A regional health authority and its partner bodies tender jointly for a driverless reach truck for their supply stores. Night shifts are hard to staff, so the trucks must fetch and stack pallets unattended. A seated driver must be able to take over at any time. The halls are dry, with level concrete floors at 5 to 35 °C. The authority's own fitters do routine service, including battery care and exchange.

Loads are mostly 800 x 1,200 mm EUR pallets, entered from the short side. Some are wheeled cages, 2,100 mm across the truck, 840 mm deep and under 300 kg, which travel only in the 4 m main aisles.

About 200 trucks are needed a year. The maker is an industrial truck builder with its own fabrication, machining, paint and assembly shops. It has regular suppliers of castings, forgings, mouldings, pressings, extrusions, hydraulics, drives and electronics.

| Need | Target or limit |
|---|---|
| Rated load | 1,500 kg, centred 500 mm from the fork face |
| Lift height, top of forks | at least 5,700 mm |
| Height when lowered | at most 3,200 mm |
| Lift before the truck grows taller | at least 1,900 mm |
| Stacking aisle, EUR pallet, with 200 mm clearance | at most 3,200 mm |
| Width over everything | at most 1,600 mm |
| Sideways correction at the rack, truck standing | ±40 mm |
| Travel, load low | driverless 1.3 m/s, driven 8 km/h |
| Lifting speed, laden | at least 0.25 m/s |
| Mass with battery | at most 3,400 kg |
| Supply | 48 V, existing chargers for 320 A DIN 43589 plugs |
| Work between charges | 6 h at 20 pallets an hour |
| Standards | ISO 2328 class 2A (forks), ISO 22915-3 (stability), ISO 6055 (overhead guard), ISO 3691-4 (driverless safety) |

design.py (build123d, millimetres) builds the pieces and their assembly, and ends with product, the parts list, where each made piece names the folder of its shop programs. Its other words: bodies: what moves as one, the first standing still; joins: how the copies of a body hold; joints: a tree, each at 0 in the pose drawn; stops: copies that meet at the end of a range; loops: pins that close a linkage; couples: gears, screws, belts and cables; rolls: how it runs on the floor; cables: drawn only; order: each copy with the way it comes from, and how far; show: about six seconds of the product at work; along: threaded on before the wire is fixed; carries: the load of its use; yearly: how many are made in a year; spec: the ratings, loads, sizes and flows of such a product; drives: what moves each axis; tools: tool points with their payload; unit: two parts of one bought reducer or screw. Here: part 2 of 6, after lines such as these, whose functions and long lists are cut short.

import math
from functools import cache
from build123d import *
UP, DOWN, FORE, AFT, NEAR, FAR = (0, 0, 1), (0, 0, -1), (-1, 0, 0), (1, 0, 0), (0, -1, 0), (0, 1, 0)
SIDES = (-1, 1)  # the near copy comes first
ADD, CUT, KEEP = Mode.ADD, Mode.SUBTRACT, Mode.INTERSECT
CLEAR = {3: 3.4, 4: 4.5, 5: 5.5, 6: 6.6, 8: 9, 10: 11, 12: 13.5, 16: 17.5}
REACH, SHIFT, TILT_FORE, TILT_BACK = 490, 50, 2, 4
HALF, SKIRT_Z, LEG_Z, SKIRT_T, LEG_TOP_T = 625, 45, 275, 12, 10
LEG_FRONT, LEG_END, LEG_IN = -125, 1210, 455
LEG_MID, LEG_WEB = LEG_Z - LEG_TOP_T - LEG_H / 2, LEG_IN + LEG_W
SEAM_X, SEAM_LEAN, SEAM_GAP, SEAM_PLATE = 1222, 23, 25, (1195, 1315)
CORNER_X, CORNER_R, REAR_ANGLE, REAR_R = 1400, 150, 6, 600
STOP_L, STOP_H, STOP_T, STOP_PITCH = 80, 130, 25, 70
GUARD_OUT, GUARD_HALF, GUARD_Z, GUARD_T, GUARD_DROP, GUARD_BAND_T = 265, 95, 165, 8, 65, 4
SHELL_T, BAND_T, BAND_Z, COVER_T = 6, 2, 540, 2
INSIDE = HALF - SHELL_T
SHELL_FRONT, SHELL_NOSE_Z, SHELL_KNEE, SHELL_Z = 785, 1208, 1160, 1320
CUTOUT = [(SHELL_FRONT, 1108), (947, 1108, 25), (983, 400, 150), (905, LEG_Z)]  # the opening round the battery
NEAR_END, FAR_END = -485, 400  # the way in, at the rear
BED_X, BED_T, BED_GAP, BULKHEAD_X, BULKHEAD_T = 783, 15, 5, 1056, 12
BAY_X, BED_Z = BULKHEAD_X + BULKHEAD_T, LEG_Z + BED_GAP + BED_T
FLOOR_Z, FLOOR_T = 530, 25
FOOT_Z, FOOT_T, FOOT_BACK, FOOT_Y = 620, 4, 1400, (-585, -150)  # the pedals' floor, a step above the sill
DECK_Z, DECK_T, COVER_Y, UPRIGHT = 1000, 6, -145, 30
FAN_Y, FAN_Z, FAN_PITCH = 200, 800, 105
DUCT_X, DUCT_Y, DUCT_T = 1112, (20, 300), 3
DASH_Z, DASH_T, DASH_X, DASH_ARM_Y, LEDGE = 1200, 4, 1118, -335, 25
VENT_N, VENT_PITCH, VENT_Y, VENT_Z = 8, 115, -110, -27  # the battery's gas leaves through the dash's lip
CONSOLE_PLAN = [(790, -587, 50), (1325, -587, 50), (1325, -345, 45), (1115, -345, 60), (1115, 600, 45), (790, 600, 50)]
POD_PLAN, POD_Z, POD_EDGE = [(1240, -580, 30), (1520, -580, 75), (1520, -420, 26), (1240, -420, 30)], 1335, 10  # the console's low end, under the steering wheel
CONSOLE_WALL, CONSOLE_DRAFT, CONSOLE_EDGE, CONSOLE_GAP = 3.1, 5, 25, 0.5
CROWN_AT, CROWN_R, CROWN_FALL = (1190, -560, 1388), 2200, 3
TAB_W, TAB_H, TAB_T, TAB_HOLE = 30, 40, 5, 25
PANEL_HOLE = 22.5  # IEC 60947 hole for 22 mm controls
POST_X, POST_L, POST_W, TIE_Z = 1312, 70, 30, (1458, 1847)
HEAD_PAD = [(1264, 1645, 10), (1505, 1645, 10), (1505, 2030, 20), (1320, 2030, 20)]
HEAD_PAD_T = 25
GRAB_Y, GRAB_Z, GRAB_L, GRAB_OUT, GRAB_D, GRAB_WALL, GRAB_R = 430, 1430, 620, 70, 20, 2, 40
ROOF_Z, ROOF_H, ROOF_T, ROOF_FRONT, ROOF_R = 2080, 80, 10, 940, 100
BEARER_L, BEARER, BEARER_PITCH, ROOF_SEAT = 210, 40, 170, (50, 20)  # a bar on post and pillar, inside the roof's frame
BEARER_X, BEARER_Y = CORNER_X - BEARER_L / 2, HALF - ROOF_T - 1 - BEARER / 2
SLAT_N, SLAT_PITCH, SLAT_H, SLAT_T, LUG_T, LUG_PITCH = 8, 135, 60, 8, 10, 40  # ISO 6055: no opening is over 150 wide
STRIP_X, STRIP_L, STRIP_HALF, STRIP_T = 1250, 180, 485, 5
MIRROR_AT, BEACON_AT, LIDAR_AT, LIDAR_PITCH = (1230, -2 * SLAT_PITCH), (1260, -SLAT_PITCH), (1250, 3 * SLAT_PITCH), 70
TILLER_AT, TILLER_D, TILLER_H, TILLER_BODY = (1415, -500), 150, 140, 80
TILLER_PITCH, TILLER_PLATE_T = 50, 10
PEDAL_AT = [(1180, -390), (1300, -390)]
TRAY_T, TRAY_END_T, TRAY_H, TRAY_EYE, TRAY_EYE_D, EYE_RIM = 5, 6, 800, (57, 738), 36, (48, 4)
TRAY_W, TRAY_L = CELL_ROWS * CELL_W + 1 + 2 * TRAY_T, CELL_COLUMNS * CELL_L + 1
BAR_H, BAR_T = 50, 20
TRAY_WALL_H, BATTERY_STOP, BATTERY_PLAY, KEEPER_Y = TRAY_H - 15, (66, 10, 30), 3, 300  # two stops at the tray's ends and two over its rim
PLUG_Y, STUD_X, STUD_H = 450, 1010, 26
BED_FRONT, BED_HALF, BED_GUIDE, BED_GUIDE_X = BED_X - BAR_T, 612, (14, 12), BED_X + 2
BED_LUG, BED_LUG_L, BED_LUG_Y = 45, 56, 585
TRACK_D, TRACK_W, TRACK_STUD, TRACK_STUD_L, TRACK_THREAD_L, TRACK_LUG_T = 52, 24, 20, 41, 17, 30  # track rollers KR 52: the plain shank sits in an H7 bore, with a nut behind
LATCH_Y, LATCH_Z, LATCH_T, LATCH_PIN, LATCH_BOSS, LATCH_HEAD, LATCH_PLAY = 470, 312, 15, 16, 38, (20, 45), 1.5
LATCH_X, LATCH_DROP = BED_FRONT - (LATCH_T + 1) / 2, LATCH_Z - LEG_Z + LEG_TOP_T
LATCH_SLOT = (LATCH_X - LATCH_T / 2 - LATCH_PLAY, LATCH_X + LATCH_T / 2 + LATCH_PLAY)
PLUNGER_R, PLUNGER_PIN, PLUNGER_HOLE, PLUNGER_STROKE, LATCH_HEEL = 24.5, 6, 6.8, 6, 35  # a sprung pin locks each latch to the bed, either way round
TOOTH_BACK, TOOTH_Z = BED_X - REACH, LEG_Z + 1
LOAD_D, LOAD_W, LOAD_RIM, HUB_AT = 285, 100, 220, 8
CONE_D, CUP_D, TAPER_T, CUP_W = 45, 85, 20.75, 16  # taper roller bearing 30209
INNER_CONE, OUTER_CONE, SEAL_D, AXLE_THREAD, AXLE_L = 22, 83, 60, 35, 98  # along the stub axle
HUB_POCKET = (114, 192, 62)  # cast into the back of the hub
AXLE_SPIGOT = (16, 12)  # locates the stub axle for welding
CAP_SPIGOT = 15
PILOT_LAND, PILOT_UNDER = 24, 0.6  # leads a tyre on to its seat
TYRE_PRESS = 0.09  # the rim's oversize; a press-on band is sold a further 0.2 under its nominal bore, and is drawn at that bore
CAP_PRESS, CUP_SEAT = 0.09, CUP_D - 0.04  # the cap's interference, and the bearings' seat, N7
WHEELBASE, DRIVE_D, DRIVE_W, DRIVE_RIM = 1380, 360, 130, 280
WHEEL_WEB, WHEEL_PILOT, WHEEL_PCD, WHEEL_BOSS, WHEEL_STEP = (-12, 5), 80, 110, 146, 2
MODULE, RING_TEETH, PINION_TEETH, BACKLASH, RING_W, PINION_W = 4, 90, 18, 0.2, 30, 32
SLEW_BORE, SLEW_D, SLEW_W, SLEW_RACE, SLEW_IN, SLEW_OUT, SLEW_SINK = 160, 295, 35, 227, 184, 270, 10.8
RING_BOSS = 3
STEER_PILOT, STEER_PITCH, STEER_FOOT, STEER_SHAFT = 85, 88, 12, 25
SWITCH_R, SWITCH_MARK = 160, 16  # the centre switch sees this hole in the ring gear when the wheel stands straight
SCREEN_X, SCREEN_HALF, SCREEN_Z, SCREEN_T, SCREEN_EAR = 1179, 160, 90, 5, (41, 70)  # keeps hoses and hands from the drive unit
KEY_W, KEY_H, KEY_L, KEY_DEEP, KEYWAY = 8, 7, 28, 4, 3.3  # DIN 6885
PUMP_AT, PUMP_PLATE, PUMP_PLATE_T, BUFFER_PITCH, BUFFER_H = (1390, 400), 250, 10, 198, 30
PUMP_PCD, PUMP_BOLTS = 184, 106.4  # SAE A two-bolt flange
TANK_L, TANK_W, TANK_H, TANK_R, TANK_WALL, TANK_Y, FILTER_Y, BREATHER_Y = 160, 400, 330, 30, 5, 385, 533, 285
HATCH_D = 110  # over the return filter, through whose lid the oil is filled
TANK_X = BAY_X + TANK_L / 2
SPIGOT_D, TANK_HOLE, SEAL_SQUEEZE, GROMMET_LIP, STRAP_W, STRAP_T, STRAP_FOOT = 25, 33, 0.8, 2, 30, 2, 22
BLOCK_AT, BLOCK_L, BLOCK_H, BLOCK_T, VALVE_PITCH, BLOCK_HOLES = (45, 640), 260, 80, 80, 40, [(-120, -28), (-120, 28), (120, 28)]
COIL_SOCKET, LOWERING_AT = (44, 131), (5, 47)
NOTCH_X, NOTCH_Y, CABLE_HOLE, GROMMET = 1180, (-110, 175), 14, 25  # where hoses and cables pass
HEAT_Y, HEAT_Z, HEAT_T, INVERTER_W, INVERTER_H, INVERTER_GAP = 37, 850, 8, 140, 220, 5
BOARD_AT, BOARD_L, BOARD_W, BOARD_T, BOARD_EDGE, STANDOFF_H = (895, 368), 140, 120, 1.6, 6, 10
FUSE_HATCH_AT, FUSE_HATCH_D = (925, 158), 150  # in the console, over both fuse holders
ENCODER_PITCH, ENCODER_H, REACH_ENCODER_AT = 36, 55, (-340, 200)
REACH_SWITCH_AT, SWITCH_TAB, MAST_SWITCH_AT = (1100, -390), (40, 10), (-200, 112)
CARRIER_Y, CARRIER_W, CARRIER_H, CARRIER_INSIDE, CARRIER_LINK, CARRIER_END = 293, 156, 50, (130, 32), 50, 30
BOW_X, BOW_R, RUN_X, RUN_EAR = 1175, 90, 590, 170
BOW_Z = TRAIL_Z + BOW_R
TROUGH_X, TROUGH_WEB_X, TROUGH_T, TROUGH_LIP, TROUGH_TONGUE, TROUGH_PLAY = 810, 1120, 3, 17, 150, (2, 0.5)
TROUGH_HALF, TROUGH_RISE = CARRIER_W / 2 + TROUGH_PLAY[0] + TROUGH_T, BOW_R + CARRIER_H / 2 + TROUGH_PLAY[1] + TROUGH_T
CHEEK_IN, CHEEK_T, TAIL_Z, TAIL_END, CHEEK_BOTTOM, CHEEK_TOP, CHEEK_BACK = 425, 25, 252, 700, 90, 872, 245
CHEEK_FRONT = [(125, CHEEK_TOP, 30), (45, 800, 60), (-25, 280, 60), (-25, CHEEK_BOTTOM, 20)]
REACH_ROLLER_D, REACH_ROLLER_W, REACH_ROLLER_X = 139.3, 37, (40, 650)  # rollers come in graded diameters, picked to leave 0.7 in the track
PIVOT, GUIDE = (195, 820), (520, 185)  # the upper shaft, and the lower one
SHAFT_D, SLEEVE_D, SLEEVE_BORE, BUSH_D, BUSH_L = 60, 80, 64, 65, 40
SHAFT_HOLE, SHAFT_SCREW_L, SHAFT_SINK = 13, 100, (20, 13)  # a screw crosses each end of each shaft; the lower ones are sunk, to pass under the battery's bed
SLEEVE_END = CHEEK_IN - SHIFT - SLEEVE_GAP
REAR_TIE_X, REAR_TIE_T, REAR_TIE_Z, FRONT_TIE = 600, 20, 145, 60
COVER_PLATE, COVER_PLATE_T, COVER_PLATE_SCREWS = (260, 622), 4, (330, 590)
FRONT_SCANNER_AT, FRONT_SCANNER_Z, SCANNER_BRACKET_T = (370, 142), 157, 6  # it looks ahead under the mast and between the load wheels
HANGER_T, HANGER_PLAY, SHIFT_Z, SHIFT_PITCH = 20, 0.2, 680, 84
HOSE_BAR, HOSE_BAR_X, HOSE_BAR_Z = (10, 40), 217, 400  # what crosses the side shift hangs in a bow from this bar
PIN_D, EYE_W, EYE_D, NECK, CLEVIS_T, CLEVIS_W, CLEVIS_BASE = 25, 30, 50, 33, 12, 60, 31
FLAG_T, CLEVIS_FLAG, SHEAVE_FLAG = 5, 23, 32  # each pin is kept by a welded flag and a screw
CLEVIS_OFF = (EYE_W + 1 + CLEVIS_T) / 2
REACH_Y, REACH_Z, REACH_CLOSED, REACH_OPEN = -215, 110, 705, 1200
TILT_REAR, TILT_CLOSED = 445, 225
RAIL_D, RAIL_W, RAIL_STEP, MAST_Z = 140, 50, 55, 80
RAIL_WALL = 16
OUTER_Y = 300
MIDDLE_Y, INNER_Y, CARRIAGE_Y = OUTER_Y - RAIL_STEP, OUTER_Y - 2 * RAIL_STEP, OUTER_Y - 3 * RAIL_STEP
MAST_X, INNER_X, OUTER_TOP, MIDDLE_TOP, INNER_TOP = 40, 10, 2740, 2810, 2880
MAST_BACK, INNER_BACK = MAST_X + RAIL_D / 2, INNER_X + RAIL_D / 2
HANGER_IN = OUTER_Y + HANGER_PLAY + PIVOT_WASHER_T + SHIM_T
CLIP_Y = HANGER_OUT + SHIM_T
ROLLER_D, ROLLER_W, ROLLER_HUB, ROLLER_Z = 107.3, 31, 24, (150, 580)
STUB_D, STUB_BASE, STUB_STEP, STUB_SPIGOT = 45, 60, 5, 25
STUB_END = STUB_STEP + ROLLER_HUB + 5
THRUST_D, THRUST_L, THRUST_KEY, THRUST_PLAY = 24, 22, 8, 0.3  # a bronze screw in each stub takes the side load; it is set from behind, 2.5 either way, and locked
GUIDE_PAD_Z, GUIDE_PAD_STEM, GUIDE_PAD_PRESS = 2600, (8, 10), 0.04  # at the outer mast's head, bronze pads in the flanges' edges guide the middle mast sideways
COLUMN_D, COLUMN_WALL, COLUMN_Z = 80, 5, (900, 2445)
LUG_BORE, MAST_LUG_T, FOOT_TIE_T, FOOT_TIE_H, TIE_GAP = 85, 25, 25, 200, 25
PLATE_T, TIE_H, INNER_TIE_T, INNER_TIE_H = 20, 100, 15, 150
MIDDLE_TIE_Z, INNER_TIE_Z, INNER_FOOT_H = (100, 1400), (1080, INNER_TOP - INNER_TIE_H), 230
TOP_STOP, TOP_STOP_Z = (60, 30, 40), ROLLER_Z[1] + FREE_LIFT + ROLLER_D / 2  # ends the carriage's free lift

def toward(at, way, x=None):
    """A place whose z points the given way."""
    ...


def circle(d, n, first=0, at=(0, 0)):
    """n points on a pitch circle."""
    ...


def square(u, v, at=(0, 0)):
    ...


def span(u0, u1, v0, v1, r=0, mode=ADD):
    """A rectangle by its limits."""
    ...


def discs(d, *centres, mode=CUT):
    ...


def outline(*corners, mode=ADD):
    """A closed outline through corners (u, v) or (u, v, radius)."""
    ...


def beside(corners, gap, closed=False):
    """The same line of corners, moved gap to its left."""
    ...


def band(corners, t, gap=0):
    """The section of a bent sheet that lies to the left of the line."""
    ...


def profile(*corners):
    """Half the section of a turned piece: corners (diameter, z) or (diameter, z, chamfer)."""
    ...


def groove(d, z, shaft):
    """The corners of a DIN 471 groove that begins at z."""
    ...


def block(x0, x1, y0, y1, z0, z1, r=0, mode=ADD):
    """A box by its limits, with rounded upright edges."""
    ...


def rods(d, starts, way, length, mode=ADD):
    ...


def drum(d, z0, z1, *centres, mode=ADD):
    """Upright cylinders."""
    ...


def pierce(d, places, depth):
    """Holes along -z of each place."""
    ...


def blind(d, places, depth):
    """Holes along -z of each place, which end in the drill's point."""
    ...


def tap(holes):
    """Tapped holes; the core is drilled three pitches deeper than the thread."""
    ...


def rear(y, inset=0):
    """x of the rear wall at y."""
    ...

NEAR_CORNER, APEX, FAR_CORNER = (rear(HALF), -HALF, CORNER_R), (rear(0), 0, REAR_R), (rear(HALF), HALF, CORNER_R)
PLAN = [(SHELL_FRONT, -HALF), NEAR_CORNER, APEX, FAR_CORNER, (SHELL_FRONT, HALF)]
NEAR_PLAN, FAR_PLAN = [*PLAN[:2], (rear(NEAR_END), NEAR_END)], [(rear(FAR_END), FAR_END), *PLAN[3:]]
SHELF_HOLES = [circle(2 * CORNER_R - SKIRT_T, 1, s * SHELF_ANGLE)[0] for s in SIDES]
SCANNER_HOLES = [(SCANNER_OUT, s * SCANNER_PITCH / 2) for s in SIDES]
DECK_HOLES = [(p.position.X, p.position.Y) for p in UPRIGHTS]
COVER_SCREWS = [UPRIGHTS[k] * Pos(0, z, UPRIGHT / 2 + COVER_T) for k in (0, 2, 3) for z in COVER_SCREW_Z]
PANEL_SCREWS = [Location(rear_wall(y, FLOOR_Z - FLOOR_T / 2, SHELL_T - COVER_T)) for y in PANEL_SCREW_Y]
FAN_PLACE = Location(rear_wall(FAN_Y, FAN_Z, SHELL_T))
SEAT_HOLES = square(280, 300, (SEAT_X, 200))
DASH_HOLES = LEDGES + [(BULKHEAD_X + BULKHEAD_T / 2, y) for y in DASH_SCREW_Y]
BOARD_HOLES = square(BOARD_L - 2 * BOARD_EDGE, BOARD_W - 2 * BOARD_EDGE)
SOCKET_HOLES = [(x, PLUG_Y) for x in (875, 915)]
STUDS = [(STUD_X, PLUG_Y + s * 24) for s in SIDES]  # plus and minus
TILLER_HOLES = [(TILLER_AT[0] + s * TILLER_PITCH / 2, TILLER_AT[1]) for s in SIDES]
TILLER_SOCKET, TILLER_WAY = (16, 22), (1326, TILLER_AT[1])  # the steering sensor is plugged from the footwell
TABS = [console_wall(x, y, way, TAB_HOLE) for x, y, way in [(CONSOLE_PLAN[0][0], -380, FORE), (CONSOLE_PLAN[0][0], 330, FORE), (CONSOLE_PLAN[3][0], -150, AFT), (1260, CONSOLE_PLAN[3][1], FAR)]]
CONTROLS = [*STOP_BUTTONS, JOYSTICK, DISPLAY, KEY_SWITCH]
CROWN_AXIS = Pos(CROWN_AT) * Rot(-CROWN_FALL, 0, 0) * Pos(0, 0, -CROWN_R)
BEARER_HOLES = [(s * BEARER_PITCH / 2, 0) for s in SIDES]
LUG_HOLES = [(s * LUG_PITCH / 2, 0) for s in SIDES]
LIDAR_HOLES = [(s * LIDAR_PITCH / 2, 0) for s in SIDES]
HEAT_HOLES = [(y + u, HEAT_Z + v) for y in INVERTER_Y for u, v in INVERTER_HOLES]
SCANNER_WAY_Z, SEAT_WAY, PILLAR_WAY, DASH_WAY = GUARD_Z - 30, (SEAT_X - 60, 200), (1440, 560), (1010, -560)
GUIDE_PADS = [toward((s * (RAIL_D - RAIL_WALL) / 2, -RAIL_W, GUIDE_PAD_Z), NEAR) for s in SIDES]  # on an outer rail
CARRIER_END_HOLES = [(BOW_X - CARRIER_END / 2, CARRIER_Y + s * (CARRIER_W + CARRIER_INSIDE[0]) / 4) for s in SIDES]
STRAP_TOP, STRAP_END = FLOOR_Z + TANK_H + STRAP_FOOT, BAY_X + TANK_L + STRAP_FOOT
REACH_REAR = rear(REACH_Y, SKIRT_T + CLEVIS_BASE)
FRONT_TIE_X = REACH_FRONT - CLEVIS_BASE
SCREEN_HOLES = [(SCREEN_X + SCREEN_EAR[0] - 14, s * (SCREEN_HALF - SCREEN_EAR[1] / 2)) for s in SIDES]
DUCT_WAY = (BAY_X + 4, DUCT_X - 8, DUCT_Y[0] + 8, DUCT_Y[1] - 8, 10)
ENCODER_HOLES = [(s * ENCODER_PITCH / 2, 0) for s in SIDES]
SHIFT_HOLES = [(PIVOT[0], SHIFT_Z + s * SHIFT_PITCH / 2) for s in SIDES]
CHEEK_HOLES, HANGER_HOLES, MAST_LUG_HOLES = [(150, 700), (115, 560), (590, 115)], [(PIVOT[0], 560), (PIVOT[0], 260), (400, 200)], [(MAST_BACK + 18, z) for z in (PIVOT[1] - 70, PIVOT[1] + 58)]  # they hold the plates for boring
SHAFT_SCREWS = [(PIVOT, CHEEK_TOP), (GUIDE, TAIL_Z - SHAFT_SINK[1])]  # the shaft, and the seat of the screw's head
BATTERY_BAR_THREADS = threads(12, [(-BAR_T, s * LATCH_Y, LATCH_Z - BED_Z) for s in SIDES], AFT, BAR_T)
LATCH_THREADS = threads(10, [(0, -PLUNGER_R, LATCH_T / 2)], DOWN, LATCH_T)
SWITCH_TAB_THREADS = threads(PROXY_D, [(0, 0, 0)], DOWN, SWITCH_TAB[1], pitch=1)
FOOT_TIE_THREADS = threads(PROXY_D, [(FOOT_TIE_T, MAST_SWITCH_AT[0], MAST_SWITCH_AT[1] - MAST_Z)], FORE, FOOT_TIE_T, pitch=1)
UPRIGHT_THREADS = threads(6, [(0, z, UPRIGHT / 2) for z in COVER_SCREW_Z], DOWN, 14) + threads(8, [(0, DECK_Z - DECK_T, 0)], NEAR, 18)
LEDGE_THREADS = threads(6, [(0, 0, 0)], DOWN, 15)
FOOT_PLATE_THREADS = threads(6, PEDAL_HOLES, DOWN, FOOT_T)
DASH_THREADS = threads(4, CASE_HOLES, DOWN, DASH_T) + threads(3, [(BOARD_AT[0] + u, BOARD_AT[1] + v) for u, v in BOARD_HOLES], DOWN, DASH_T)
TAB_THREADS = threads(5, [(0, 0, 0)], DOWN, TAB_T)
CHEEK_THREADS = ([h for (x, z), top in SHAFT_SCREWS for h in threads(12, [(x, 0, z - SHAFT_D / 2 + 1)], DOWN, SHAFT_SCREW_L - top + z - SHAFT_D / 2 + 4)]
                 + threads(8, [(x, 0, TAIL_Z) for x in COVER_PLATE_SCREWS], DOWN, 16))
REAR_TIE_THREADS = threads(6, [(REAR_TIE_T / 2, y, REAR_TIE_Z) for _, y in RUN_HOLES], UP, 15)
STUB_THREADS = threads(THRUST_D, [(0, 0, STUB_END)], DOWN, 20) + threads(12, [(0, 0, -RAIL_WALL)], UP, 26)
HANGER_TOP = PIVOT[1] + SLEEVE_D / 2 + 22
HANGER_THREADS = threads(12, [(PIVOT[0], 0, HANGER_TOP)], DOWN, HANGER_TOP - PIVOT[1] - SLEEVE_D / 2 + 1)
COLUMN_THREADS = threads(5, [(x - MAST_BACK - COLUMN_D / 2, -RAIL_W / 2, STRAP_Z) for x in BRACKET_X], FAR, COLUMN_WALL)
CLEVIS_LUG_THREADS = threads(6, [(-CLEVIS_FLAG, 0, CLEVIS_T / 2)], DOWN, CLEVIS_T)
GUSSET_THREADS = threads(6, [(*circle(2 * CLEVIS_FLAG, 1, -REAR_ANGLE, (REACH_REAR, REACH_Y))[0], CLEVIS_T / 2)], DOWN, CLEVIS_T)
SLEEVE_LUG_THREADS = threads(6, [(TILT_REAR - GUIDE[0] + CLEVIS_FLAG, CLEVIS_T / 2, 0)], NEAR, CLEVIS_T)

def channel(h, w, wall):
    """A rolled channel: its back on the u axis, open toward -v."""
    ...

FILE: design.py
def make_head_pad():
    with BuildPart() as pad:
        with BuildSketch(Plane.XZ):
            outline(*HEAD_PAD)
        extrude(amount=HEAD_PAD_T)
    return pad.part


def make_grab_handle():
    with BuildPart() as handle:
        with BuildLine(Plane.YZ) as way:
            FilletPolyline((0, 0), (0, GRAB_OUT), (GRAB_L, GRAB_OUT), (GRAB_L, 0), radius=GRAB_R)  # square feet
        with BuildSketch():
            Circle(GRAB_D / 2)
            Circle(GRAB_D / 2 - GRAB_WALL, mode=CUT)
        sweep(path=way.line)
    return handle.part


def make_upright():
    with BuildPart() as bar:
        block(-UPRIGHT / 2, UPRIGHT / 2, FLOOR_Z, DECK_Z - DECK_T, -UPRIGHT / 2, UPRIGHT / 2)
        tap(UPRIGHT_THREADS)
    return bar.part


def make_dash_ledge():
    with BuildPart() as ledge:
        block(-LEDGE, LEDGE, -LEDGE / 2, LEDGE / 2, -LEDGE, 0)
        tap(LEDGE_THREADS)
    return ledge.part


def make_tiller_plate():  # carries the steering wheel in the corner of the near shell
    front, inner = POST_X + POST_L / 2, TILLER_AT[1] + TILLER_BODY / 2 + 5
    with BuildPart() as plate:
        with BuildSketch():
            outline((front, -INSIDE), *beside(NEAR_PLAN, SHELL_T)[1:], (TILLER_AT[0] + TILLER_BODY / 2, inner, 20), (front, inner, 20))
            discs(CLEAR[6], *TILLER_HOLES)
            discs(PANEL_HOLE, TILLER_AT)
        extrude(amount=-TILLER_PLATE_T)
    return plate.part


def make_foot_plate():
    low, front = FLOOR_Z - FOOT_Z, BAY_X + 12
    with BuildPart() as plate:
        with BuildSketch(Plane.XZ.offset(-FOOT_Y[1])):
            band([(FOOT_BACK, low), (FOOT_BACK, 0, 2 * FOOT_T), (front, 0, 2 * FOOT_T), (front, low)], FOOT_T)
        extrude(amount=FOOT_Y[1] - FOOT_Y[0])
        drum(GROMMET, -FOOT_T, 0, *PEDAL_AT, mode=CUT)
        tap(FOOT_PLATE_THREADS)
    return plate.part


def make_hose_trough():
    near, far, low, top = CARRIER_Y - TROUGH_HALF, CARRIER_Y + TROUGH_HALF, BOW_Z - TROUGH_RISE, BOW_Z + TROUGH_RISE
    lip, r, roof = low + TROUGH_LIP, 2 * TROUGH_T, BOW_X - CARRIER_END - 5
    with BuildPart() as trough:
        with BuildSketch(Plane.YZ.offset(TROUGH_X)):
            band([(near, lip), (near, low, r), (far, low, r), (far, top, r), (near, top)], TROUGH_T)
        extrude(amount=rear(far, SKIRT_T) - TROUGH_X)
        with BuildSketch(Plane.XZ):  # the reach carriage passes over the front; a tongue reaches the bulkhead
            outline((TROUGH_X, lip), (TROUGH_WEB_X, lip, 10), (TROUGH_WEB_X, LEG_Z, 10), (BAY_X, LEG_Z), (BAY_X, top - 2 * r), (roof, top - 2 * r), (roof, top), (TROUGH_X, top))
        extrude(amount=-HALF, mode=CUT)
        block(BAY_X, TROUGH_WEB_X, far - TROUGH_T, far, LEG_Z + 10, LEG_Z + TROUGH_TONGUE)
        drum(CLEAR[6], top - TROUGH_T, top, *CARRIER_END_HOLES, mode=CUT)
    return trough.part


GUARD_PLAN = [(math.sqrt(CORNER_R**2 - (GUARD_HALF - GUARD_BAND_T) ** 2), -GUARD_HALF), (GUARD_OUT, -GUARD_HALF, 36), (GUARD_OUT, GUARD_HALF, 36)]
GUARD_PLAN.append((GUARD_PLAN[0][0], GUARD_HALF))


def make_scanner_roof():
    with BuildPart() as roof:
        with BuildSketch():
            outline((0, -GUARD_HALF), *GUARD_PLAN[1:3], (0, GUARD_HALF))
            Circle(CORNER_R, mode=CUT)
            discs(CLEAR[6], *SCANNER_HOLES)
        extrude(amount=GUARD_T)
    return roof.part


def make_scanner_guard():
    with BuildPart() as guard:
        with BuildSketch():
            band(GUARD_PLAN, GUARD_BAND_T)
        extrude(amount=-GUARD_DROP)
    return guard.part


def make_scanner_shelf():
    with BuildPart() as shelf:
        with BuildSketch():
            outline((112, -GUARD_HALF + 10, 10), (GUARD_OUT - 10, -GUARD_HALF + 10, 50), (GUARD_OUT - 10, GUARD_HALF - 10, 50), (112, GUARD_HALF - 10, 10))
            discs(CLEAR[6], *SHELF_HOLES)
        extrude(amount=-GUARD_T)
    return shelf.part


def make_switch_tab():
    half, front = SWITCH_TAB[0] / 2, BAY_X - REACH_SWITCH_AT[0]
    with BuildPart() as tab:
        with BuildSketch():
            outline((front, -half), (half, -half, 10), (half, half, 10), (front, half))
        extrude(amount=-SWITCH_TAB[1])
        tap(SWITCH_TAB_THREADS)
    return tab.part


def make_reach_stop():
    with BuildPart() as stop:
        with BuildSketch(Plane.XZ):
            RectangleRounded(STOP_L, STOP_H, 8)
            discs(CLEAR[16], *[(0, s * STOP_PITCH / 2) for s in SIDES])
        extrude(amount=STOP_T / 2, both=True)
    return stop.part


def make_clevis_lug():
    with BuildPart() as lug:
        with BuildSketch():
            outline((-CLEVIS_BASE, -CLEVIS_W / 2), (CLEVIS_W / 2, -CLEVIS_W / 2, CLEVIS_W / 2), (CLEVIS_W / 2, CLEVIS_W / 2, CLEVIS_W / 2), (-CLEVIS_BASE, CLEVIS_W / 2))
            Circle(PIN_D / 2, mode=CUT)
        extrude(amount=CLEVIS_T / 2, both=True)
        tap(CLEVIS_LUG_THREADS)
    return lug.part


def make_reach_gusset():  # holds the reach cylinder's pin, and leads its thrust into the leg
    front, inner, leg, clear = REACH_REAR - CLEVIS_W / 2, REACH_Y + CLEVIS_W / 2, LEG_END + SKIRT_T, -LEG_IN - 15
    with BuildPart() as gusset:
        with BuildSketch():
            outline((leg, 2 * SKIRT_T - HALF), (SEAM_PLATE[1], 2 * SKIRT_T - HALF), (CORNER_X + 20, clear - 20, 60), (rear(clear, SKIRT_T), clear), (rear(inner, SKIRT_T), inner),
                    (front, inner, 28), (front, REACH_Y - 47, 12), (leg, clear))
            discs(PIN_D, (REACH_REAR, REACH_Y))
        extrude(amount=CLEVIS_T / 2, both=True)
        tap(GUSSET_THREADS)
    return gusset.part


def make_wheel_screen():
    top, (long, wide) = FLOOR_Z - FLOOR_T, SCREEN_EAR
    with BuildPart() as screen:
        with BuildSketch(Plane.XZ):
            band([(SCREEN_X + long, top), (SCREEN_X, top, 2 * SCREEN_T), (SCREEN_X, SCREEN_Z)], SCREEN_T)
        extrude(amount=SCREEN_HALF, both=True)
        block(SCREEN_X, SCREEN_X + long, wide - SCREEN_HALF, SCREEN_HALF - wide, top - 4 * SCREEN_T, top, mode=CUT)
        drum(CLEAR[8], top - SCREEN_T, top, *SCREEN_HOLES, mode=CUT)
    return screen.part


def plain_pin(d, grip):
    with BuildPart() as pin:
        with BuildSketch(Plane.XZ):
            profile((0, -FLAG_T), (d, -FLAG_T, 1), (d, grip + 2, 1), (0, grip + 2))
        revolve(axis=Axis.Z)
    return pin.part


def flag(d, arm):
    with BuildPart() as plate:
        with BuildSketch():
            Circle(d / 2 + 6)
            span(-arm - 7.5, 0, -9, 9, 7)
            discs(d, (0, 0))
            discs(CLEAR[6], (-arm, 0))
        extrude(amount=-FLAG_T)
    return plate.part


def make_clevis_pin():
    return plain_pin(PIN_D - 0.1, 2 * CLEVIS_OFF + CLEVIS_T)


def make_clevis_flag():
    return flag(PIN_D, CLEVIS_FLAG)


# ---------------------------------------------------------------- covers and cab
def make_rear_panel():
    with BuildPart() as panel:
        with BuildSketch(Plane.XY.offset(LEG_Z + 2)):
            band([(rear(NEAR_END + 2), NEAR_END + 2), APEX, (rear(FAR_END - 2), FAR_END - 2)], COVER_T, SHELL_T - COVER_T)
        extrude(amount=FLOOR_Z - LEG_Z - 2)
        pierce(CLEAR[6], PANEL_SCREWS, COVER_T)
    return panel.part


def make_motor_cover():
    inset = SHELL_T - COVER_T
    with BuildPart() as cover:
        with BuildSketch(Plane.XY.offset(FLOOR_Z + 2)):
            band([(BAY_X + 1, COVER_Y), (rear(COVER_Y, inset), COVER_Y, 30), (rear(0, inset), 0, REAR_R - inset), (rear(FAR_END - 2, inset), FAR_END - 2)], COVER_T)
        extrude(amount=DECK_Z - FLOOR_Z - 2)
        with BuildSketch(Plane(FAN_PLACE)):
            with GridLocations(0, 14, 1, 7):
                SlotOverall(88, 8)
            discs(CLEAR[4], *square(FAN_PITCH, FAN_PITCH), mode=ADD)
        extrude(amount=COVER_T, mode=CUT)
        with BuildSketch(Plane.XZ.offset(-COVER_Y)):  # the air comes in from the footwell
            with Locations((1220, 680)), GridLocations(0, 14, 1, 7):
                SlotOverall(140, 8)
            discs(30, (BAY_X + LOWERING_AT[1], BLOCK_AT[1] + LOWERING_AT[0]), mode=ADD)  # a key reaches the valve that lowers the load by hand
        extrude(amount=-COVER_T, mode=CUT)
        pierce(CLEAR[6], COVER_SCREWS, COVER_T)
    return cover.part


def make_seat_deck():
    inset, front = SHELL_T + 1, COVER_Y + COVER_T + 1
    with BuildPart() as deck:
        with BuildSketch():
            outline((BAY_X + 1, front), (rear(front, inset), front, 28), *beside(PLAN, inset)[2:4], (BAY_X + 1, HALF - inset))
            span(BAY_X, DUCT_X - 2 * DUCT_T, DUCT_Y[0] + 2 * DUCT_T, DUCT_Y[1] - 2 * DUCT_T, mode=CUT)
            discs(CLEAR[8], *DECK_HOLES, *SEAT_HOLES)
            discs(GROMMET, SEAT_WAY, PILLAR_WAY)
            discs(HATCH_D, (TANK_X, FILTER_Y))
        extrude(amount=-DECK_T)
    return deck.part


def make_cable_duct():
    with BuildPart() as duct:
        with BuildSketch():
            band([(BAY_X + 1, DUCT_Y[0]), (DUCT_X, DUCT_Y[0], 2 * DUCT_T), (DUCT_X, DUCT_Y[1], 2 * DUCT_T), (BAY_X + 1, DUCT_Y[1])], DUCT_T)
        extrude(amount=DASH_Z - DASH_T - DECK_Z - 1)
    return duct.part


def make_floor_mat():
    with BuildPart() as mat:
        with BuildSketch():
            outline((FOOT_BACK + 8, -580, 10), (1520, -580, 90), (1570, -155, 10), (FOOT_BACK + 8, -155, 10))
        extrude(amount=5)
    return mat.part

def make_dash_plate():  # it is tight over the battery: what passes it there is sealed
    inset, pod, arm = SHELL_T + 1, POD_PLAN[2][1] + 10, CONSOLE_PLAN[2][0] + 10
    with BuildPart() as dash:
        with BuildSketch(Plane.XZ):
            band([(APEX[0], 0), (SHELL_FRONT, 0, 2 * DASH_T), (SHELL_FRONT, CUTOUT[0][1] - DASH_Z)], DASH_T)
        extrude(amount=HALF - inset, both=True)
        with BuildSketch():
            outline((SHELL_FRONT, inset - HALF), beside(PLAN, inset)[1], (rear(pod, inset), pod, 55), (arm, pod, 15), (arm, DASH_ARM_Y, 55), (DASH_X + 5, DASH_ARM_Y, 50), (DASH_X, HALF - inset), (SHELL_FRONT, HALF - inset))
            span(POST_X - POST_L / 2 - 1, POST_X + POST_L / 2 + 1, -HALF, POST_W + 1 - INSIDE, mode=CUT)
            span(*DUCT_WAY, CUT)  # into the cable duct
            discs(CLEAR[6], *DASH_HOLES, *SOCKET_HOLES, *TILLER_HOLES)
            discs(PANEL_HOLE, *STUDS, TILLER_AT)
            discs(GROMMET, DASH_WAY, TILLER_WAY)
        extrude(amount=CUTOUT[0][1] - DASH_Z, mode=KEEP)
        block(SHELL_FRONT, SHELL_FRONT + DASH_T, PLUG_Y - 60, PLUG_Y + 130, -100, -16, mode=CUT)  # the battery plug
        with BuildSketch(Plane.YZ.offset(SHELL_FRONT)):
            with Locations((VENT_Y, VENT_Z)), GridLocations(VENT_PITCH, 0, VENT_N, 1):
                SlotOverall(90, 14)
        extrude(amount=DASH_T, mode=CUT)
        tap(DASH_THREADS)
    return dash.part


def drafted(plan, top, inset, below):
    """A block with the console's leaning walls."""
    flare = below * math.tan(math.radians(CONSOLE_DRAFT))
    with BuildPart() as body:
        with BuildSketch(Plane.XY.offset(DASH_Z - below)):
            outline(*beside(plan, inset / math.cos(math.radians(CONSOLE_DRAFT)) - flare, closed=True))
        extrude(amount=top - DASH_Z + below)
        draft(body.faces().filter_by(lambda f: abs(f.normal_at().Z) < 0.01), Plane.XY.offset(DASH_Z - below), CONSOLE_DRAFT)
    return body.part


def console_body(inset, below=0):
    """The console's shape, inset from its outside and carried on below its rim."""
    with BuildPart() as body:
        add(drafted(CONSOLE_PLAN, CROWN_AT[2] + 5, inset, below))
        with Locations(CROWN_AXIS):
            Cylinder(CROWN_R - inset, 6 * HALF, rotation=(90, 0, 0), mode=KEEP)
        fillet(max(body.faces().filter_by(GeomType.CYLINDER), key=lambda f: f.area).edges(), CONSOLE_EDGE - inset)
        with BuildPart() as pod:
            add(drafted(POD_PLAN, POD_Z - inset, inset, below))
            fillet(pod.faces().sort_by(Axis.Z)[-1].edges(), POD_EDGE - inset)
    return body.part


def make_console():
    with BuildPart() as console:
        add(console_body(0, -CONSOLE_GAP))
        add(console_body(CONSOLE_WALL, 1), mode=CUT)
        pierce(PANEL_HOLE, CONTROLS, CONSOLE_WALL)
        pierce(CLEAR[5], TABS, CONSOLE_WALL)
        pierce(TILLER_BODY + 2, [Pos(*TILLER_AT, POD_Z)], CONSOLE_WALL)
        drum(FUSE_HATCH_D, DASH_Z, CROWN_AT[2], FUSE_HATCH_AT, mode=CUT)
    return console.part


def make_console_tab():
    foot = TAB_HOLE - (CONSOLE_WALL + TAB_T) * math.tan(math.radians(CONSOLE_DRAFT))
    with BuildPart() as tab:
        with BuildSketch():
            outline((-TAB_W / 2, -foot), (TAB_W / 2, -foot), (TAB_W / 2, TAB_H - foot, 8), (-TAB_W / 2, TAB_H - foot, 8))
        extrude(amount=-TAB_T)
        tap(TAB_THREADS)
    return tab.part


def make_roof_frame():
    back = CORNER_X + CORNER_R
    with BuildPart() as frame:
        with BuildSketch():
            band([(ROOF_FRONT, 0), (ROOF_FRONT, -HALF, ROOF_R), (back, -HALF, CORNER_R), (back, 0)], ROOF_T)
        extrude(amount=ROOF_H / 2, both=True)
    return frame.part


def make_roof_slat():
    with BuildPart() as slat:
        block(ROOF_FRONT + ROOF_T, CORNER_X + CORNER_R - ROOF_T, -SLAT_T / 2, SLAT_T / 2, 0, SLAT_H)
    return slat.part


def make_roof_strip():
    with BuildPart() as strip:
        with BuildSketch():
            span(STRIP_X - STRIP_L / 2, STRIP_X + STRIP_L / 2, -STRIP_HALF, STRIP_HALF, 10)
            discs(CLEAR[10], MIRROR_AT, BEACON_AT)
            discs(CLEAR[6], *[(LIDAR_AT[0] + u, LIDAR_AT[1]) for u, _ in LIDAR_HOLES])
            discs(CABLE_HOLE, LIDAR_AT, (BEACON_AT[0] + 22, BEACON_AT[1]))
        extrude(amount=STRIP_T)
    return strip.part


def make_roof_lug():
    with BuildPart() as lug:
        with BuildSketch():
            outline((-POST_L / 2, -POST_W / 2), (POST_L / 2, -POST_W / 2), (POST_L / 2, 48, 10), (-POST_L / 2, 48, 10))
            discs(CLEAR[10], *LUG_HOLES)
        extrude(amount=LUG_T)
    return lug.part


def make_roof_seat():
    wide, t = ROOF_SEAT
    with BuildPart() as seat:
        block(-BEARER_L / 2, BEARER_L / 2, HALF - ROOF_T - BEARER_Y - wide, HALF - ROOF_T - BEARER_Y, -t / 2, t / 2)
        drum(CLEAR[16], -t / 2, t / 2, *BEARER_HOLES, mode=CUT)
    return seat.part


# ---------------------------------------------------------------- battery, tank and valves
def make_battery_tray():
    with BuildPart() as tray:
        with BuildSketch(Plane.XZ):
            band([(-TRAY_W / 2, TRAY_WALL_H), (-TRAY_W / 2, 0, 2 * TRAY_T), (0, 0)], TRAY_T)
        extrude(amount=TRAY_L / 2, both=True)
    return tray.part


TRAY_EYES = [TRAY_EYE, (TRAY_W - TRAY_EYE[0], TRAY_EYE[1])]


def make_tray_end():
    with BuildPart() as end:
        with BuildSketch(Plane.XZ):
            span(0, TRAY_W, 0, TRAY_H, 2 * TRAY_T)
            discs(TRAY_EYE_D, *TRAY_EYES)  # lifting eyes
        extrude(amount=TRAY_END_T / 2, both=True)
    return end.part


def make_eye_rim():
    wide, high = EYE_RIM
    with BuildPart() as rim:
        with BuildSketch(Plane.XZ):
            profile((TRAY_EYE_D, 0), (wide, 0), (wide, high, 2), (TRAY_EYE_D, high, 2))
        revolve(axis=Axis.Z)
    return rim.part


BED_LOCKS, BAR_LOCKS = [[toward((x, s * LATCH_Y, LATCH_Z + z - BED_Z), FORE) for s in SIDES] for x, z in ((BED_FRONT, -PLUNGER_R), (-BAR_T, PLUNGER_R))]  # holes for the latches' pins
LOCK_DEEP = PLUNGER_STROKE + 2


def make_battery_bed():
    with BuildPart() as bed:
        with BuildSketch():
            span(BED_FRONT, BULKHEAD_X, -BED_HALF, BED_HALF)
            for y in (-280, 0, 280):  # drains
                span(BED_X + 60, BULKHEAD_X - 60, y - 110, y + 110, 30, CUT)
        extrude(amount=-BED_T)
        blind(PLUNGER_HOLE, BED_LOCKS, LOCK_DEEP)
    return bed.part


def make_battery_bar():
    with BuildPart() as bar:
        block(-BAR_T, 0, -600, 600, 0, BAR_H)
        blind(PLUNGER_HOLE, BAR_LOCKS, LOCK_DEEP)
        tap(BATTERY_BAR_THREADS)
    return bar.part


def make_bed_lug():
    low = BED_GAP - TRACK_D / 2
    with BuildPart() as lug:
        block(low, low + BED_LUG, -BED_LUG_L / 2, BED_LUG_L / 2, -TRACK_LUG_T, 0)
        drum(TRACK_STUD, -TRACK_LUG_T, 0, mode=CUT)
    return lug.part


def make_bed_guide():
    wide, high = BED_GUIDE
    with BuildPart() as guide:
        block(BED_GUIDE_X, BULKHEAD_X, -wide / 2, wide / 2, -high, 0)
    return guide.part


def make_battery_latch():
    with BuildPart() as latch:
        with BuildSketch():
            Circle(LATCH_BOSS / 2)
            outline((-12, 0), (-12, -LATCH_HEEL, 10), (LATCH_HEAD[0], -LATCH_HEEL), (LATCH_HEAD[0], LATCH_BOSS / 2), (0, LATCH_BOSS / 2))
            span(*LATCH_HEAD, -LATCH_DROP, LATCH_DROP, 3)
            Circle((LATCH_PIN + 0.3) / 2, mode=CUT)
        extrude(amount=LATCH_T / 2, both=True)
        tap(LATCH_THREADS)
    return latch.part


def make_battery_stop():
    with BuildPart() as stop:
        Box(*BATTERY_STOP)
    return stop.part


def tank_body(inset):
    with BuildPart() as body:
        Box(TANK_L - 2 * inset, TANK_W - 2 * inset, TANK_H - 2 * inset)
        fillet(body.edges(), TANK_R - inset)
        drum(30 + 2 * inset, -TANK_H, TANK_H, *square(TANK_L + 18, TANK_W / 3), mode=CUT)  # swages stiffen the sides
    return body.part


TANK_PORTS = [*[toward((0, y - TANK_Y, TANK_H / 2), UP, AFT) for y in (FILTER_Y, BREATHER_Y)], toward((0, 0, -TANK_H / 2), DOWN, AFT)]


def make_oil_tank():
    with BuildPart() as tank:
        add(tank_body(0))
        add(tank_body(TANK_WALL), mode=CUT)
        pierce(TANK_HOLE, TANK_PORTS, TANK_WALL)
    return tank.part


def make_tank_strap():
    top, back = FLOOR_Z + TANK_H, BAY_X + TANK_L
    with BuildPart() as strap:
        with BuildSketch(Plane.XZ):
            band([(BAY_X, STRAP_TOP + 12), (BAY_X, top, 2 * STRAP_T), (back, top, TANK_R), (back, FLOOR_Z, 2 * STRAP_T), (STRAP_END + 12, FLOOR_Z)], STRAP_T)
        extrude(amount=STRAP_W / 2, both=True)
        rods(CLEAR[6], [(BAY_X, 0, STRAP_TOP)], AFT, STRAP_T, CUT)
        rods(CLEAR[6], [(STRAP_END, 0, FLOOR_Z)], UP, STRAP_T, CUT)
    return strap.part


def make_pump_plate():
    with BuildPart() as plate:
        with BuildSketch():
            RectangleRounded(PUMP_PLATE, PUMP_PLATE, 26)
            Circle(70, mode=CUT)
            discs(CLEAR[10], *circle(PUMP_PCD, 4))
            discs(CLEAR[8], *square(BUFFER_PITCH, BUFFER_PITCH))
        extrude(amount=-PUMP_PLATE_T)
    return plate.part


def make_heat_plate():
    with BuildPart() as plate:
        with BuildSketch():
            RectangleRounded(2 * INVERTER_W + INVERTER_GAP + 6, INVERTER_H + 30, 8)
            discs(CLEAR[6], *[(y - HEAT_Y, z - HEAT_Z) for y, z in HEAT_HOLES])
        extrude(amount=HEAT_T)
    return plate.part


def make_valve_board():
    with BuildPart() as board:
        with BuildSketch():
            RectangleRounded(BOARD_L, BOARD_W, 3)
            discs(3.2, *BOARD_HOLES)
        extrude(amount=BOARD_T)
    return board.part


# ---------------------------------------------------------------- wheels and steering gear
def make_stub_axle():
    seat, (spigot, long) = CONE_D - 0.02, AXLE_SPIGOT
    with BuildPart() as axle:
        with BuildSketch(Plane.XZ):
            profile((0, -long), (spigot - 0.1, -long, 1), (spigot - 0.1, 0), (80, 0), (80, HUB_AT - 2, 0.5), (SEAL_D, HUB_AT - 2), (SEAL_D, INNER_CONE, 1), (seat, INNER_CONE), (seat, OUTER_CONE - 2, 1),
                    (AXLE_THREAD - 2.4, OUTER_CONE - 2), (AXLE_THREAD - 2.4, OUTER_CONE + 3), (AXLE_THREAD, OUTER_CONE + 3), (AXLE_THREAD, AXLE_L, 1.2), (0, AXLE_L))
        revolve(axis=Axis.Z)
    return axle.part


HUB_FACE, HUB_DISH = HUB_AT + LOAD_W, HUB_AT + LOAD_W - 12


def make_load_wheel_hub():
    rim, land = LOAD_RIM + TYRE_PRESS, HUB_FACE - PILOT_LAND
    with BuildPart() as hub:
        with BuildSketch(Plane.XZ):
            profile((CUP_SEAT, HUB_AT, 1), (rim, HUB_AT, 1), (rim, land - 1), (rim - PILOT_UNDER, land), (rim - PILOT_UNDER, HUB_FACE, 1), (LOAD_RIM - 22, HUB_FACE), (LOAD_RIM - 46, HUB_DISH), (CUP_SEAT, HUB_DISH, 1),
                    (CUP_SEAT, OUTER_CONE - TAPER_T), (CUP_D - 10, OUTER_CONE - TAPER_T), (CUP_D - 10, INNER_CONE + TAPER_T), (CUP_SEAT, INNER_CONE + TAPER_T))
            inner, outer, floor = HUB_POCKET[0] / 2, HUB_POCKET[1] / 2, HUB_AT + HUB_POCKET[2]
            outline((inner, HUB_AT - 4), (inner + 3, floor, 8), (outer - 3, floor, 8), (outer, HUB_AT - 4), mode=CUT)
        revolve(axis=Axis.Z)
    return hub.part


def make_hub_cap():
    with BuildPart() as cap:
        with BuildSketch(Plane.XZ):
            profile((0, 5), (CUP_D - 6, 5), (CUP_D - 6, -CAP_SPIGOT), (CUP_SEAT + CAP_PRESS, -CAP_SPIGOT, 1), (CUP_SEAT + CAP_PRESS, 0), (CUP_D + 8, 0), (CUP_D + 8, 4), (CUP_D - 10, 11), (0, 11))
        revolve(axis=Axis.Z)
    return cap.part


def make_wheel_centre():
    rim, boss, land = (DRIVE_RIM + TYRE_PRESS) / 2, WHEEL_BOSS / 2, DRIVE_W / 2 - PILOT_LAND
    pilot = rim - PILOT_UNDER / 2
    low, high = [[(WHEEL_PILOT / 2, face - s), (WHEEL_PILOT / 2 + 1, face), (boss, face), (boss + 2, face - s * WHEEL_STEP), (DRIVE_RIM / 2 - 20, face - s * WHEEL_STEP, 8), (DRIVE_RIM / 2 - 12, s * DRIVE_W / 2),
                  (r - 1, s * DRIVE_W / 2), (r, s * (DRIVE_W / 2 - 1))] for s, face, r in zip(SIDES, WHEEL_WEB, (rim, pilot))]
    with BuildPart() as centre:
        with BuildSketch(Plane.XZ):
            outline(*low, (rim, land - 1), (pilot, land), *reversed(high))
        revolve(axis=Axis.Z)
        drum(CLEAR[12], *WHEEL_WEB, *circle(WHEEL_PCD, 5), mode=CUT)
    return centre.part


def teeth(count):
    """The outline of an involute spur gear, with a tooth on +x."""
    pitch, angle = MODULE * count / 2, math.radians(20)
    base, root, tip = pitch * math.cos(angle), pitch - 1.25 * MODULE, pitch + MODULE

    def half(r):
        roll = math.acos(min(base / r, 1))
        return (math.pi * MODULE / 2 - BACKLASH) / (2 * pitch) + math.tan(angle) - angle - math.tan(roll) + roll

    def at(r, a):
        return Vector(r * math.cos(a), r * math.sin(a))

    edges, low, blend = [], max(base, root), 0.5 * MODULE * (base > root)
    radii = [low + (tip - low) * (k / 4) ** 1.5 for k in range(5)]
    for k in range(count):
        a, step = 2 * math.pi * k / count, 2 * math.pi / count
        for s in SIDES:
            edges.append(Edge.make_spline([at(r, a + s * half(r)) for r in radii]))
            foot, flank = a + s * (half(low) + blend / root), a + s * half(low)
            if blend:
                edges += [Edge.make_line(at(root + blend, flank), at(low, flank)), Edge.make_three_point_arc(at(root + blend, flank), at(root + 0.3 * blend, flank + 0.3 * (foot - flank)), at(root, foot))]
        edges.append(Edge.make_three_point_arc(at(tip, a - half(tip)), at(tip, a), at(tip, a + half(tip))))
        edges.append(Edge.make_three_point_arc(at(root, foot), at(root, a + step / 2), at(root, 2 * a + step - foot)))
    add(Face(Wire(edges)))


def ring_gear_blank():
    tip = MODULE * (RING_TEETH + 2)
    with BuildPart() as blank:
        with BuildSketch(Plane.XZ):
            profile((SLEW_BORE, 0, 1), (tip, 0), (tip, RING_W), (SLEW_RACE - 14, RING_W), (SLEW_RACE - 14, RING_W + RING_BOSS), (SLEW_BORE, RING_W + RING_BOSS))
        revolve(axis=Axis.Z)
    return blank.part


def make_ring_gear():
    with BuildPart() as gear:
        with BuildSketch():
            teeth(RING_TEETH)
        extrude(amount=RING_W)
        drum(SLEW_RACE - 14, RING_W, RING_W + RING_BOSS)
        drum(SLEW_BORE, 0, RING_W + RING_BOSS, mode=CUT)
        chamfer(gear.faces().sort_by(Axis.Z)[0].inner_wires()[0].edges(), 1)
        drum(CLEAR[10], 0, RING_W + RING_BOSS, *circle(SLEW_IN, 8), mode=CUT)
        drum(SWITCH_MARK, 0, RING_W, (-SWITCH_R, 0), mode=CUT)
    return gear.part


def pinion_blank():
    tip = MODULE * (PINION_TEETH + 2)
    with BuildPart() as blank:
        with BuildSketch(Plane.XZ):
            profile((STEER_SHAFT, 0), (tip, 0), (tip, PINION_W), (STEER_SHAFT, PINION_W, 0.5))
        revolve(axis=Axis.Z)
    return blank.part


def make_steering_pinion():
    with BuildPart() as gear:
        with BuildSketch():
            teeth(PINION_TEETH)
            Circle(STEER_SHAFT / 2, mode=CUT)
        extrude(amount=PINION_W)
        chamfer(gear.faces().sort_by(Axis.Z)[-1].inner_wires()[0].edges(), 0.5)
        block(0, STEER_SHAFT / 2 + KEYWAY, -KEY_W / 2, KEY_W / 2, 0, PINION_W, mode=CUT)
    return gear.part


# ---------------------------------------------------------------- reach carriage and shift frame
def make_cheek():
    (front, back), floor = [x - REACH for x in LATCH_SLOT], LATCH_Z - LATCH_DROP
    catch = [(TOOTH_BACK, TAIL_Z, 10), (TOOTH_BACK, TOOTH_Z), (back, TOOTH_Z), (back, floor), (front, floor), (front, TOOTH_Z + 14), (CHEEK_BACK, TOOTH_Z + 34)]  # for the battery's latch
    with BuildPart() as cheek:
        with BuildSketch(Plane.XZ):
            outline(*CHEEK_FRONT, (TAIL_END, CHEEK_BOTTOM, 20), (TAIL_END, TAIL_Z, 20), *catch, (CHEEK_BACK, CHEEK_TOP, 15))
            discs(SHAFT_D + 0.04, PIVOT, GUIDE)
            discs(STUB_SPIGOT, *[(x, LEG_MID) for x in REACH_ROLLER_X])
            discs(CLEAR[12], (PIVOT[0], SHIFT_Z))
            discs(CLEAR[6], *CHEEK_HOLES)
        extrude(amount=CHEEK_T / 2, both=True)
        for (x, z), top in SHAFT_SCREWS:
            drum(SHAFT_HOLE, z, top, (x, 0), mode=CUT)
        drum(SHAFT_SINK[0], TAIL_Z - SHAFT_SINK[1], TAIL_Z, (GUIDE[0], 0), mode=CUT)
        tap(CHEEK_THREADS)
    return cheek.part


def make_front_tie():
    with BuildPart() as tie:
        block(-FRONT_TIE, 0, -CHEEK_IN, CHEEK_IN, -FRONT_TIE / 2, FRONT_TIE / 2)
    return tie.part


def make_scanner_bracket():
    top, (x, y) = FRONT_SCANNER_Z + SCANNER_BRACKET_T, FRONT_SCANNER_AT
    with BuildPart() as bracket:
        with BuildSketch(Plane.XZ.offset(-y)):
            band([(x + 30, top), (FRONT_TIE_X, top, 2 * SCANNER_BRACKET_T), (FRONT_TIE_X, REACH_Z - 20)], SCANNER_BRACKET_T)
        extrude(amount=50, both=True)
        drum(CLEAR[6], FRONT_SCANNER_Z, top, *[(x, y + v) for _, v in SCANNER_HOLES], mode=CUT)
    return bracket.part


def make_rear_tie():
    with BuildPart() as tie:
        with BuildSketch(Plane.YZ):
            span(-CHEEK_IN, CHEEK_IN, REAR_TIE_Z, TAIL_Z)
            discs(CLEAR[5], *[(REACH_ENCODER_AT[0] + u, REACH_ENCODER_AT[1]) for u, _ in ENCODER_HOLES])
        extrude(amount=REAR_TIE_T)
        tap(REAR_TIE_THREADS)
    return tie.part


def make_carriage_cover():
    with BuildPart() as cover:
        with BuildSketch():
            span(*COVER_PLATE, -CHEEK_IN - CHEEK_T, CHEEK_IN + CHEEK_T, 8)
            span(COVER_PLATE[0] - 30, COVER_PLATE[0] + 70, -290, 290, 25, CUT)  # the mast's hoses rise here
            with Locations([(COVER_PLATE[0], s * (CHEEK_IN + CHEEK_T)) for s in SIDES]):  # the cheeks' teeth
                RectangleRounded(2 * (TOOTH_BACK + 12 - COVER_PLATE[0]), 2 * CHEEK_T + 6, 5, mode=CUT)
            discs(CLEAR[8], *[(x, s * (CHEEK_IN + CHEEK_T / 2)) for x in COVER_PLATE_SCREWS for s in SIDES])
        extrude(amount=COVER_PLATE_T)
    return cover.part


def stub_blank():
    journal, spigot = STUB_D - 0.02, STUB_SPIGOT - 0.1
    with BuildPart() as blank:
        with BuildSketch(Plane.XZ):
            profile((0, -RAIL_WALL), (spigot, -RAIL_WALL, 0.5), (spigot, 0), (STUB_BASE, 0), (STUB_BASE, STUB_STEP, 0.5), (journal, STUB_STEP), *groove(STUB_D, STUB_STEP + ROLLER_HUB + 0.1, journal), (journal, STUB_END, 1), (0, STUB_END))
        revolve(axis=Axis.Z)
    return blank.part


def make_roller_stub():
    with BuildPart() as stub:
        add(stub_blank())
        tap(STUB_THREADS)
    return stub.part


def thrust_blank():
    with BuildPart() as blank:
        with BuildSketch(Plane.XZ):
            profile((THRUST_KEY, 0), (THRUST_D, 0), (THRUST_D, THRUST_L, 1), (THRUST_KEY, THRUST_L))
        revolve(axis=Axis.Z)
    return blank.part


def make_thrust_screw():
    with BuildPart() as pad:
        add(thrust_blank())
        hexagon(THRUST_KEY + 0.1, 0, THRUST_L, CUT, 0)
    return pad.part


SHAFT_HOLES = [toward((SHAFT_D / 2, 0, s * (CHEEK_IN + CHEEK_T / 2)), AFT) for s in SIDES]


def shaft_blank():
    with BuildPart() as blank:
        Cylinder(SHAFT_D / 2, 2 * (CHEEK_IN + CHEEK_T))
        chamfer(blank.edges().filter_by(GeomType.CIRCLE), 1)
    return blank.part


def make_shift_shaft():
    with BuildPart() as shaft:
        add(shaft_blank())
        pierce(SHAFT_HOLE, SHAFT_HOLES, SHAFT_D)
    return shaft.part


def sleeve_tube(*end):
    """A tube with the same corners at both ends."""
    with BuildPart() as sleeve:
        with BuildSketch(Plane.XZ):
            profile(*end, *[(d, -z, *bevel) for d, z, *bevel in reversed(end)])
        revolve(axis=Axis.Z)
    return sleeve.part


BUSH_SEAT = [(SLEEVE_D, SLEEVE_END, 1), (BUSH_D, SLEEVE_END, 1), (BUSH_D, SLEEVE_END - BUSH_L), (SLEEVE_BORE, SLEEVE_END - BUSH_L)]


def make_shift_sleeve():
    return sleeve_tube(*groove(SLEEVE_D, CLIP_Y + 0.1, SLEEVE_D), *BUSH_SEAT)


def guide_sleeve_blank():
    return sleeve_tube(BUSH_SEAT[0], (SLEEVE_BORE, SLEEVE_END, 1 + (BUSH_D - SLEEVE_BORE) / 2))


def make_guide_sleeve():  # its seats are bored once the frame is welded
    return sleeve_tube(*BUSH_SEAT)


def make_hose_bar():
    with BuildPart() as bar:
        block(-HOSE_BAR[0], 0, -HANGER_IN, HANGER_IN, 0, HOSE_BAR[1])
    return bar.part


def make_hanger():
    front, back, top, low = PIVOT[0] - 58, PIVOT[0] + 58, GUIDE[1] + 60, GUIDE[1] - 60
    with BuildPart() as hanger:
        with BuildSketch(Plane.XZ):
            outline((front, HANGER_TOP, 45), (back, HANGER_TOP, 45), (back, top, 20), (GUIDE[0] + 60, top, 55), (GUIDE[0] + 60, low, 55), (GUIDE[0] - 80, low, 60), (GUIDE[0] - 140, low + 25, 60), (front, low + 25, 50))
            discs(SLEEVE_D + 0.05, PIVOT, GUIDE)
            discs(30, (PIVOT[0], SHIFT_Z))
            discs(CLEAR[10], *SHIFT_HOLES)
            discs(CLEAR[6], *HANGER_HOLES)
        extrude(amount=HANGER_T / 2, both=True)
        tap(HANGER_THREADS)
    return hanger.part


def make_sleeve_lug():
    pin = TILT_REAR - GUIDE[0]
    with BuildPart() as lug:
        with BuildSketch(Plane.XZ):
            discs(SLEEVE_D + 34, (0, 0), mode=ADD)
            outline((0, -40), (0, 40), (pin - 30, 30, 26), (pin - 30, -30, 26))
            discs(SLEEVE_D + 0.4, (0, 0))
            discs(PIN_D, (pin, 0))
        extrude(amount=CLEVIS_T / 2, both=True)
        tap(SLEEVE_LUG_THREADS)
    return lug.part


# ---------------------------------------------------------------- mast
MIDDLE_STUB_HOLES = [toward((0, 0, z), FAR) for z in ROLLER_Z]
INNER_STUB_HOLES = [toward((s * (MAST_X - INNER_X), 0, z), FAR) for s in SIDES for z in ROLLER_Z]  # a pair for either hand

def mast_rail(top, holes=()):
    with BuildPart() as rail:
        with BuildSketch(Plane.XY.offset(MAST_Z)):
            channel(RAIL_D, RAIL_W, RAIL_WALL)
        extrude(amount=top - MAST_Z)
        pierce(STUB_SPIGOT, holes, RAIL_WALL)
    return rail.part


def make_outer_rail():
    with BuildPart() as rail:
        add(mast_rail(OUTER_TOP))
        blind(GUIDE_PAD_STEM[0], GUIDE_PADS, GUIDE_PAD_STEM[1] + 3)
    return rail.part


def make_guide_pad():
    stem, long, high = GUIDE_PAD_STEM[0] + GUIDE_PAD_PRESS, GUIDE_PAD_STEM[1], RAIL_STEP - RAIL_W - THRUST_PLAY
    with BuildPart() as pad:
        with BuildSketch(Plane.XZ):
            profile((0, -long), (stem, -long, 0.8), (stem, 0), (RAIL_WALL, 0), (RAIL_WALL, high, 1.5), (0, high))
        revolve(axis=Axis.Z)
    return pad.part


def make_middle_rail():
    return mast_rail(MIDDLE_TOP, MIDDLE_STUB_HOLES)


def make_inner_rail():
    return mast_rail(INNER_TOP, INNER_STUB_HOLES)


def make_mast_column():
    with BuildPart() as column:
        with BuildSketch(Plane.XY.offset(COLUMN_Z[0])):
            RectangleRounded(COLUMN_D, RAIL_W, COLUMN_WALL + 1)
            RectangleRounded(COLUMN_D - 2 * COLUMN_WALL, RAIL_W - 2 * COLUMN_WALL, 1, mode=CUT)
        extrude(amount=COLUMN_Z[1] - COLUMN_Z[0])
        tap(COLUMN_THREADS)
    return column.part


def make_mast_lug():
    with BuildPart() as lug:
        with BuildSketch(Plane.XZ):
            outline((MAST_BACK, PIVOT[1] - 110), (PIVOT[0] + 62, PIVOT[1] - 50, 50), (PIVOT[0] + 62, COLUMN_Z[0], 60), (MAST_BACK, COLUMN_Z[0]))
            discs(LUG_BORE, PIVOT)
            discs(CLEAR[6], *MAST_LUG_HOLES)
        extrude(amount=MAST_LUG_T / 2, both=True)
    return lug.part


def make_foot_spacer():
    with BuildPart() as spacer:
        block(0, TIE_GAP, -RAIL_W / 2, RAIL_W / 2, 0, FOOT_TIE_H)
    return spacer.part


def cross_tie(half, high, t):
    with BuildPart() as tie:
        with BuildSketch(Plane.YZ):
            span(-half, half, 0, high)
        extrude(amount=t)
    return tie.part


def make_foot_tie():
    with BuildPart() as tie:
        add(cross_tie(OUTER_Y - 6, FOOT_TIE_H, FOOT_TIE_T))
        tap(FOOT_TIE_THREADS)
    return tie.part


def make_middle_tie():
    return cross_tie(MIDDLE_Y - 8, TIE_H, PLATE_T)


def make_inner_tie():
    return cross_tie(INNER_Y - RAIL_W, INNER_TIE_H, INNER_TIE_T)


def make_inner_foot():
    return cross_tie(INNER_Y - RAIL_W, INNER_FOOT_H, INNER_TIE_T)


def make_carriage_stop():
    with BuildPart() as stop:
        Box(*TOP_STOP, align=(Align.CENTER, Align.CENTER, Align.MIN))
    return stop.part
